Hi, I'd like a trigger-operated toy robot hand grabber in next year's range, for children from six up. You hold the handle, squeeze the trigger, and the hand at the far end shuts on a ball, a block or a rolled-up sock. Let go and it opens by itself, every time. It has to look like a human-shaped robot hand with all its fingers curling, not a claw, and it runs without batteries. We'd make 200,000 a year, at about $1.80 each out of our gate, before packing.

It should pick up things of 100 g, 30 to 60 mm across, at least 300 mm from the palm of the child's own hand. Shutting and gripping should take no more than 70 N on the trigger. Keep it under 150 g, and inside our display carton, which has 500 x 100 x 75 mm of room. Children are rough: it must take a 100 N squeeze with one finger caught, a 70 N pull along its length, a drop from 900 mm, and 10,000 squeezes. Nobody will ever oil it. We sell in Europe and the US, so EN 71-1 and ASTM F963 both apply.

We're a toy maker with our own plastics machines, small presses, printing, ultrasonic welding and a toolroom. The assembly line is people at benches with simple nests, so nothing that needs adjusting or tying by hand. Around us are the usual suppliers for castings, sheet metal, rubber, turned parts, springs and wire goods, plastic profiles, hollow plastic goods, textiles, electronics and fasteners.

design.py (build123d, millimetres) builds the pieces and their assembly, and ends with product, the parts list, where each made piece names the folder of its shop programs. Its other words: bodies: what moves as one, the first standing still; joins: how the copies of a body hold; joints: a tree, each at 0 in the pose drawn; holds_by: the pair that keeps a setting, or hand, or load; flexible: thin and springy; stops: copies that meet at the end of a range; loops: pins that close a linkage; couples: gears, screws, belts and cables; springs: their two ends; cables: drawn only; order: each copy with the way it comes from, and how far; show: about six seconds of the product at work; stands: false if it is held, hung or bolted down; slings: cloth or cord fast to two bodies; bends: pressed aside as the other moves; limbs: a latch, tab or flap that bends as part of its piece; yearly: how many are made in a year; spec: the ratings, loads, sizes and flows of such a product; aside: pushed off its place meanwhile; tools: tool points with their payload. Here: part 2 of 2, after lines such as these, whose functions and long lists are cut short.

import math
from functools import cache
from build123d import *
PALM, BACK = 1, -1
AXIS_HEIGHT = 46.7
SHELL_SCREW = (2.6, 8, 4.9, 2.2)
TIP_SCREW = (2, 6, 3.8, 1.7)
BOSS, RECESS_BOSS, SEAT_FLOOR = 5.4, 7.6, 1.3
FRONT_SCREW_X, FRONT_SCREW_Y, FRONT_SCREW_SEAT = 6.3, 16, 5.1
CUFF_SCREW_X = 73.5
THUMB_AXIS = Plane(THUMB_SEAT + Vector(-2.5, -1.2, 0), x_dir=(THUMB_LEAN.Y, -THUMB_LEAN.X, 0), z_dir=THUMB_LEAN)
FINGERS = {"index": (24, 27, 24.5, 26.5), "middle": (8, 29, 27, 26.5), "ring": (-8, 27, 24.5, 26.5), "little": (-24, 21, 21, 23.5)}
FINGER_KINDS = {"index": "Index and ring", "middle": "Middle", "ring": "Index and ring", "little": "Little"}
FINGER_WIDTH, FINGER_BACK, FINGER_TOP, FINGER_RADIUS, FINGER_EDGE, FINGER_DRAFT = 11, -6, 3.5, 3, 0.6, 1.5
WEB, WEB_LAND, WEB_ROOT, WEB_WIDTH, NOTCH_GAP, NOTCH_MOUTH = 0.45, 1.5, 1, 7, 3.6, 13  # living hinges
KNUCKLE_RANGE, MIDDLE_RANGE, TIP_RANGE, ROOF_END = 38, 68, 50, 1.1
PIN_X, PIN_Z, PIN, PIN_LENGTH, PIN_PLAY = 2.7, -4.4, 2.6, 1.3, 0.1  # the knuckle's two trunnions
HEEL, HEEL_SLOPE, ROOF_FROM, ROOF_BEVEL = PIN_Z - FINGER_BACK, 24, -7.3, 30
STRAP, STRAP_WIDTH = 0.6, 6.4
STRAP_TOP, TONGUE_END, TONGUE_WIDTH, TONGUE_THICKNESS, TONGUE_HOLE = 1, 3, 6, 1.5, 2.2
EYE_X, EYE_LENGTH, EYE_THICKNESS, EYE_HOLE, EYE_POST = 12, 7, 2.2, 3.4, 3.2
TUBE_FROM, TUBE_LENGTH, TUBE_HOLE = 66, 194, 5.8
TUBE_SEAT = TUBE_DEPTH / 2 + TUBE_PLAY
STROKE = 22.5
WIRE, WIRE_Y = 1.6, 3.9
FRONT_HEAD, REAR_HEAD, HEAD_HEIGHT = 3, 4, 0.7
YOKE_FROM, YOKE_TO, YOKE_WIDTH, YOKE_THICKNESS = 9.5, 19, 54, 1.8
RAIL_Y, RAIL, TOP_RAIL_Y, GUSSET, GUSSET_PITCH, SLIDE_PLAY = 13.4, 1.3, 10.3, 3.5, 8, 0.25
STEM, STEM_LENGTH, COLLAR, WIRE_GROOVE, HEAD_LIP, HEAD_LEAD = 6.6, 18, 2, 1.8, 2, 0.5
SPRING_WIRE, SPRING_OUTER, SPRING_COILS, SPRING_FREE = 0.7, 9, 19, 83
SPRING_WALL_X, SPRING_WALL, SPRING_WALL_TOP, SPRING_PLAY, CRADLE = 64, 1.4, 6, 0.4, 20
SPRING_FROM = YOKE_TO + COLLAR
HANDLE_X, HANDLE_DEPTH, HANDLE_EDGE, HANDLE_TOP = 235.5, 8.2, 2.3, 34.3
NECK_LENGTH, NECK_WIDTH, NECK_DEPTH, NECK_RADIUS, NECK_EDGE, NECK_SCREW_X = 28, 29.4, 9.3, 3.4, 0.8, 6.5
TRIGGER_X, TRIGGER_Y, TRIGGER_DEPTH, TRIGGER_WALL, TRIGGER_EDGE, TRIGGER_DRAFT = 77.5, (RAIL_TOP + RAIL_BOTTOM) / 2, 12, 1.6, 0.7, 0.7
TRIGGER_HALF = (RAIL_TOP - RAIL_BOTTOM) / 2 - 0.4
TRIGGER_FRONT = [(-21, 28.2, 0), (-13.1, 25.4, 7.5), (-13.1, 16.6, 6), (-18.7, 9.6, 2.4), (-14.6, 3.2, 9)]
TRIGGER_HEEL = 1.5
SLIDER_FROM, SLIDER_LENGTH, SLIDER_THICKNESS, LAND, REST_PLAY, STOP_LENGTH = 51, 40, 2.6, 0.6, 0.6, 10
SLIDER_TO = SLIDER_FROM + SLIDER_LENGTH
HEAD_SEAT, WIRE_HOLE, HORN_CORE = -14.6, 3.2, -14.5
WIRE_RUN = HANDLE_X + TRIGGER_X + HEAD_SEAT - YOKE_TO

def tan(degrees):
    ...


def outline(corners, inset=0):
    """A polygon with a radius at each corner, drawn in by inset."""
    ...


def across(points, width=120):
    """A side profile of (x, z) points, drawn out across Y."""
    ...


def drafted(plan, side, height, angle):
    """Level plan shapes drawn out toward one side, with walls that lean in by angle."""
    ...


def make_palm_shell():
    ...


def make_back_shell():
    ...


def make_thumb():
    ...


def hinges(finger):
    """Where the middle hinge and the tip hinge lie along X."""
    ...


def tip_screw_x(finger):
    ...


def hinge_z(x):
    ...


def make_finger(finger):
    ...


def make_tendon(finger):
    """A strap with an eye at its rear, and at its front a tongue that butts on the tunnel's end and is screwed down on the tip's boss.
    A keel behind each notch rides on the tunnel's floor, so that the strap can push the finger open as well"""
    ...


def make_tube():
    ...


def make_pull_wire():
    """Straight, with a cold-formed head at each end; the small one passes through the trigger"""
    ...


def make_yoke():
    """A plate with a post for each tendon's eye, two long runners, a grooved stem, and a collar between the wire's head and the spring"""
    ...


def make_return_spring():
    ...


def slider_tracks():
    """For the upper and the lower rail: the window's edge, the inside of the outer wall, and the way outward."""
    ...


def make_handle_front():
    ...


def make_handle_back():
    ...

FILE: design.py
def trigger_skin():
    """A bar with three finger scallops between two horns, and at each end a long slider that runs inside the handle's rail."""
    half = [(0, TRIGGER_HALF, TRIGGER_HEEL), (TRIGGER_FRONT[0][0], TRIGGER_HALF, 0), *TRIGGER_FRONT]
    plan = outline([*half, *[(x, -y, radius) for x, y, radius in half[::-1]]])
    with BuildPart() as skin:
        for side in (PALM, BACK):
            add(drafted(plan, side, TRIGGER_DEPTH / 2, TRIGGER_DRAFT))
        fillet([edge for k in (0, -1) for edge in skin.faces().sort_by(Axis.Z)[k].edges()], TRIGGER_EDGE)
        with BuildSketch():
            for edge, wall, way in slider_tracks():
                x0, x1, horn = SLIDER_FROM - TRIGGER_X, SLIDER_TO - TRIGGER_X, TRIGGER_FRONT[0][0] + 1
                inner, outer, root = edge + way * 0.4 - TRIGGER_Y, wall - way * (LAND + SLIDE_PLAY) - TRIGGER_Y, way * (TRIGGER_HALF - 1)
                add(outline([(horn, root, 0), (horn, inner, 0), (x0, inner, 0.5), (x0, outer, 1), (x1, outer, 1), (x1, inner + way * 2, 0.5),
                             (-TRIGGER_HEEL + 3, inner, 0), (-TRIGGER_HEEL, inner, 0), (-TRIGGER_HEEL, root, 0)]))
        extrude(amount=SLIDER_THICKNESS / 2, both=True)
    return skin.part


def trigger_core(reach=1):
    """The trigger is cored from behind; the wire's small head passes the hole in its upper cusp, and the large one stays"""
    half, y = TRIGGER_HALF - TRIGGER_WALL - 0.2, WIRE_Y - TRIGGER_Y
    front = [(HORN_CORE, half - 0.3, 0), (HORN_CORE, half - 1.3, 0), (-11.2, 22.5, 5), (-11.7, 16.5, 3), (HEAD_SEAT, y + REAR_HEAD / 2 + 0.2, 0), (HEAD_SEAT, y - REAR_HEAD / 2 - 0.3, 0), (-12.9, 3.5, 6)]
    mouth, depth = half + reach * tan(TRIGGER_DRAFT), TRIGGER_DEPTH / 2 - TRIGGER_WALL
    with BuildPart() as core:
        with BuildSketch():
            add(outline([(reach, mouth, 0), *front, *[(x, -y, r) for x, y, r in front[::-1]], (reach, -mouth, 0)]))
        extrude(amount=TRIGGER_DEPTH, both=True)
        add(across([(x, way * (depth + x * tan(TRIGGER_DRAFT))) for x, way in ((reach, 1), (-25, 1), (-25, -1), (reach, -1))]), mode=Mode.INTERSECT)
        with BuildSketch(Plane.YZ.offset(HEAD_SEAT + 1)), Locations((y, 0)):
            Circle(WIRE_HOLE / 2)
        extrude(amount=-6)
    return core.part


def make_trigger():
    with BuildPart() as trigger:
        add(trigger_skin())
        add(trigger_core(), mode=Mode.SUBTRACT)
    return trigger.part


def make_screw(diameter, length, head, height):
    """A pan-head thread-forming screw with a cross recess."""
    with BuildPart() as screw:
        with BuildSketch(Plane.XZ):
            add(outline([(0, height, 0), (head / 2, height, 0.45 * height), (head / 2, 0, 0), (diameter / 2, 0, 0), (diameter / 2, 0.8 * diameter - length, 0), (0.1 * diameter, -length, 0), (0, -length, 0)]))
        revolve(axis=Axis.Z)
        with BuildSketch(Plane.XY.offset(height)):
            Rectangle(0.55 * head, 0.13 * head)
            Rectangle(0.13 * head, 0.55 * head)
        extrude(amount=-height / 2, mode=Mode.SUBTRACT)
    return screw.part


# ---- The toy, with its palm toward -Y and its thumb uppermost

TOY = Pos(0, 0, AXIS_HEIGHT) * Rot(90, 0, 0)


def at_finger(finger, x=0, z=0):
    return TOY * Pos(x, FINGERS[finger][0], z)


if __name__ == "__main__":
    index_finger, index_tendon = make_finger("index"), make_tendon("index")
    shell_screw, tip_screw = make_screw(*SHELL_SCREW), make_screw(*TIP_SCREW)
    handle = TOY * Pos(HANDLE_X, 0, 0)
    assembly = Compound(children=[
        TOY * make_back_shell(),  # Back shell-1
        TOY * make_palm_shell(),  # Palm shell-1
        TOY * THUMB_AXIS.location * make_thumb(),  # Thumb-1
        TOY * Pos(TUBE_FROM, 0, 0) * make_tube(),  # Tube-1
        handle * make_handle_front(),  # Handle front-1
        handle * make_handle_back(),  # Handle back-1
        handle * Pos(TRIGGER_X, TRIGGER_Y, 0) * make_trigger(),  # Trigger-1
        TOY * Pos(YOKE_TO, WIRE_Y, 0) * make_pull_wire(),  # Pull wire-1
        TOY * make_yoke(),  # Yoke-1
        TOY * Pos(SPRING_FROM, WIRE_Y, 0) * Rot(0, 90, 0) * make_return_spring(),  # Return spring-1
        at_finger("index") * index_finger,  # Index and ring finger-1
        at_finger("middle") * make_finger("middle"),  # Middle finger-1
        at_finger("ring") * index_finger,  # Index and ring finger-2
        at_finger("little") * make_finger("little"),  # Little finger-1
        at_finger("index") * index_tendon,  # Index and ring tendon-1
        at_finger("middle") * make_tendon("middle"),  # Middle tendon-1
        at_finger("ring") * index_tendon,  # Index and ring tendon-2
        at_finger("little") * make_tendon("little"),  # Little tendon-1
        *[at_finger(finger, tip_screw_x(finger), STRAP_TOP) * tip_screw for finger in FINGERS],  # Tip screw
        *[TOY * Pos(FRONT_SCREW_X, y, FRONT_SCREW_SEAT) * shell_screw for y in (FRONT_SCREW_Y, -FRONT_SCREW_Y)],  # Shell screw
        TOY * Pos(CUFF_SCREW_X, 0, TUBE_SEAT + SEAT_FLOOR) * shell_screw,  # Shell screw-3
        handle * Pos(NECK_SCREW_X, 0, -TUBE_SEAT - SEAT_FLOOR) * Rot(180, 0, 0) * shell_screw,  # Shell screw-4
    ])


def spot(x, y, z):
    """A point of the toy in the frame of the room."""
    return [x, -z, y + AXIS_HEIGHT]


def copy_of(finger, part):
    """The name of a finger's moulding, or of its tendon."""
    return f"{FINGER_KINDS[finger]} {part}-{2 if finger == 'ring' else 1}"


def tip_screw_of(finger):
    return f"Tip screw-{list(FINGERS).index(finger) + 1}"


def knuckle(finger):
    return spot(PIN_X, FINGERS[finger][0], PIN_Z)


def web(finger, x):
    return spot(x, FINGERS[finger][0], hinge_z(x))


def finger_joints(finger):
    return [{"name": f"{finger} knuckle", "type": "hinge", "on": "frame", "moves": f"{finger} root", "at": knuckle(finger), "axis": CURL, "range": [0, KNUCKLE_RANGE]},
            {"name": f"{finger} middle joint", "type": "hinge", "on": f"{finger} root", "moves": f"{finger} middle", "at": web(finger, hinges(finger)[0]), "axis": CURL, "range": [0, MIDDLE_RANGE]}]


def finger_limbs(finger):
    """The first segment and the tip, which bend on their webs from the middle segment."""
    (middle, tip), end, edge = hinges(finger), -sum(FINGERS[finger][1:]), FINGER_WIDTH
    return [{"name": f"{finger} tip", "of": copy_of(finger, "finger"), "box": [[end - 1, -edge, -edge], [tip, edge, edge]],
             "at": web(finger, tip), "axis": CURL, "range": [0, TIP_RANGE], "with": [tip_screw_of(finger)]},
            {"name": f"{finger} first segment", "of": copy_of(finger, "finger"), "box": [[middle, -edge, -edge], [edge, edge, edge]],
             "at": web(finger, middle), "axis": [-k for k in CURL], "range": [0, MIDDLE_RANGE]}]


def finger_stops(finger):
    """The sill and the lintel stop the knuckle, and the shoulders of each notch stop its web."""
    first, middle, tip = f"{finger} first segment", copy_of(finger, "finger"), f"{finger} tip"
    stops = [("knuckle", 0, first, "Back shell-1"), ("knuckle", KNUCKLE_RANGE, first, "Palm shell-1"), ("middle joint", MIDDLE_RANGE, middle, first), ("tip", TIP_RANGE, tip, middle)]
    return [{"joint": f"{finger} {joint}", "at": angle, "between": pair} for joint, angle, *pair in stops]


def line_of_pull(finger):
    """The middle line of a tendon, from its eye to the tip's notch."""
    (middle, tip), mouth = hinges(finger), NOTCH_MOUTH / 2
    route = [("pull", EYE_X - EYE_HOLE), (f"{finger} root", ROOF_FROM), (f"{finger} root", middle + mouth), (f"{finger} middle", middle - mouth), (f"{finger} middle", tip + mouth)]
    return [[body, spot(x, FINGERS[finger][0], STRAP_TOP - STRAP / 2), AHEAD] for body, x in route]


def finger_steps(finger):
    return [{"put": [copy_of(finger, "finger")]}, {"put": [copy_of(finger, "tendon")], "from": REAR, "travel": sum(FINGERS[finger][1:]) + 10},
            {"put": [tip_screw_of(finger)], "from": FRONT, "travel": 12}]


REAR, AHEAD, FRONT, BEHIND, CURL = [1, 0, 0], [-1, 0, 0], [0, -1, 0], [0, 1, 0], [0, 0, 1]
ORANGE, GREY, NYLON = "#ff5a22 plastic", "#4b4d50 plastic", "#77787b plastic"
SHELLS = ("Back shell-1", "Palm shell-1", "Handle front-1", "Handle back-1")
PINCH_ANGLE = 33.2  # the knuckle's angle at which the hooked index finger lies on the thumb
SHUT = {"knuckle": PINCH_ANGLE, "middle joint": MIDDLE_RANGE, "tip": TIP_RANGE}

product = {
    "name": "Toy robot hand grabber",
    "yearly": 200000,
    "pieces": {
        "Back shell": {"folder": "back_shell", "material": "ABS", "finish": ORANGE},
        "Palm shell": {"folder": "palm_shell", "material": "ABS", "finish": ORANGE},
        "Thumb": {"folder": "thumb", "material": "HDPE", "finish": GREY},
        "Tube": {"folder": "tube", "material": "PVC", "finish": "#10c826 plastic"},
        "Handle front": {"folder": "handle_front", "material": "ABS", "finish": ORANGE},
        "Handle back": {"folder": "handle_back", "material": "ABS", "finish": ORANGE},
        "Trigger": {"folder": "trigger", "material": "acetal (POM)", "finish": "#ffb03c plastic"},  # a slip grade
        "Pull wire": {"folder": "pull_wire", "material": "cold-heading steel C10C", "finish": "zinc steel"},
        "Yoke": {"folder": "yoke", "material": "acetal (POM)", "finish": "white plastic"},
        "Return spring": {"folder": "return_spring", "material": "spring steel", "finish": "steel"},
        **{f"{kind} finger": {"folder": f"{finger}_finger", "material": "PP", "finish": GREY} for finger, kind in FINGER_KINDS.items() if finger != "ring"},
        **{f"{kind} tendon": {"folder": f"{finger}_tendon", "material": "PA6", "finish": NYLON, "flexible": True} for finger, kind in FINGER_KINDS.items() if finger != "ring"},
        "Tip screw": {"bought": "TAPPING {}x{}".format(*TIP_SCREW)},
        "Shell screw": {"bought": "TAPPING {}x{}".format(*SHELL_SCREW)},
    },
    "bodies": {
        "frame": [*SHELLS, "Thumb-1", "Tube-1"],
        "pull": ["Trigger-1", "Pull wire-1", "Yoke-1"],
        **{f"{finger} root": [copy_of(finger, "tendon")] for finger in FINGERS},
        **{f"{finger} middle": [copy_of(finger, "finger"), tip_screw_of(finger)] for finger in FINGERS},
    },
    # Solvent cement bonds the handle's rim all round, and the tube to its saddles
    "joins": [
        ["Thumb-1", "Palm shell-1", "snap"],
        ["Handle back-1", "Handle front-1", "glue"],
        *[["Tube-1", shell, "glue"] for shell in SHELLS],
    ],
    "joints": [
        {"name": "trigger", "type": "slide", "on": "frame", "moves": "pull", "at": spot(HANDLE_X + TRIGGER_X, TRIGGER_Y, 0), "axis": REAR, "range": [0, STROKE], "holds_by": "hand"},
        *[joint for finger in FINGERS for joint in finger_joints(finger)],
    ],
    "limbs": [limb for finger in FINGERS for limb in finger_limbs(finger)],
    # The trunnions of each first segment lie in the back shell's seats, under the palm's keepers
    "loops": [{"between": [f"{finger} first segment", "frame"], "at": knuckle(finger), "axis": CURL} for finger in FINGERS],
    "stops": [
        {"joint": "trigger", "at": 0, "between": ["Yoke-1", "Back shell-1"]},
        {"joint": "trigger", "at": STROKE, "between": ["Trigger-1", "Handle back-1"]},
        *[stop for finger in FINGERS for stop in finger_stops(finger)],
    ],
    # One tendon bends a finger's three joints, which wrap round what they grip. The empty hand shuts on 19 of tendon; the rest of the stroke is for
    # play and stretch, so that the squeeze goes into the grip and not into the stop. The fixed ratios spread this over the stroke
    "couples": [{"follows": f"{finger} {joint}", "drive": "trigger", "ratio": angle / STROKE, "cable": True} for finger in FINGERS for joint, angle in SHUT.items()],
    # Each tendon is a strap that is fast to the yoke and to a fingertip; a rib of the back shell holds its eye up on the post
    "slings": [[copy_of(finger, "tendon"), "pull", f"{finger} tip"] for finger in FINGERS],
    "bends": [[copy_of(finger, "tendon"), "Back shell-1"] for finger in FINGERS],
    "springs": [{"copy": "Return spring-1", "from": ["pull", spot(SPRING_FROM, WIRE_Y, 0)], "to": ["frame", spot(SPRING_WALL_X, WIRE_Y, 0)]}],
    "cables": [{"d": STRAP - 0.1, "finish": NYLON, "through": line_of_pull(finger)} for finger in FINGERS],
    "tools": [{"on": "Palm shell-1", "at": spot(EYE_X, 0, 7), "payload_kg": 0.1}],
    # The back shell lies in a nest, which also carries the fingers and the tube. The spring holds the yoke against the knuckle bar while the palm is shut
    "order": [
        *[{"group": f"{finger} finger", "steps": finger_steps(finger)} for finger in FINGERS],
        {"group": "pull", "steps": [
            {"put": ["Pull wire-1"]},
            {"put": ["Trigger-1"], "from": AHEAD, "travel": WIRE_RUN + 25},
            {"put": ["Tube-1"], "from": AHEAD, "travel": WIRE_RUN},
            {"put": ["Return spring-1"], "from": AHEAD, "travel": SPRING_FREE},
            {"put": ["Yoke-1"], "path": [[HEAD_LIP + 0.5, 0, 0], [0, 12, 0]], "aside": {"Return spring-1": [STEM_LENGTH + HEAD_LIP + 1, 0, 0]}},
        ]},
        {"put": ["Back shell-1"]},
        *[{"put": [f"@{finger} finger"], "from": FRONT, "travel": 20} for finger in FINGERS],
        {"put": ["@pull"], "from": FRONT, "travel": 25},
        {"put": ["Palm shell-1"], "from": FRONT, "travel": 20},
        {"put": ["Shell screw-1", "Shell screw-2", "Shell screw-3"], "from": FRONT, "travel": 20},
        {"put": ["Thumb-1"], "from": FRONT, "travel": 15},
        {"put": ["Handle back-1"], "from": BEHIND, "travel": 20},
        {"put": ["Handle front-1"], "from": FRONT, "travel": 20},
        {"put": ["Shell screw-4"], "from": BEHIND, "travel": 20},
    ],
    "show": [
        {"move": {"trigger": STROKE}, "seconds": 1.5},
        {"move": {"trigger": 0}, "seconds": 1},
        {"move": {"trigger": STROKE / 2}, "seconds": 0.7},
        {"move": {"trigger": STROKE}, "seconds": 1.3},
        {"move": {"trigger": 0}, "seconds": 1.5},
    ],
    "stands": False,
    "spec": {"grams": 124, "size": [450, None, None], "use": "toy", "drop_mm": 900,
             "work": [{"drive": "trigger", "by": "hand", "out": "index tip", "travel": TIP_RANGE, "newtons": 25}],
             "loads": [{"joint": "trigger", "newtons": 100}, {"on": "Tube-1", "newtons": 70, "way": REAR}]},
}
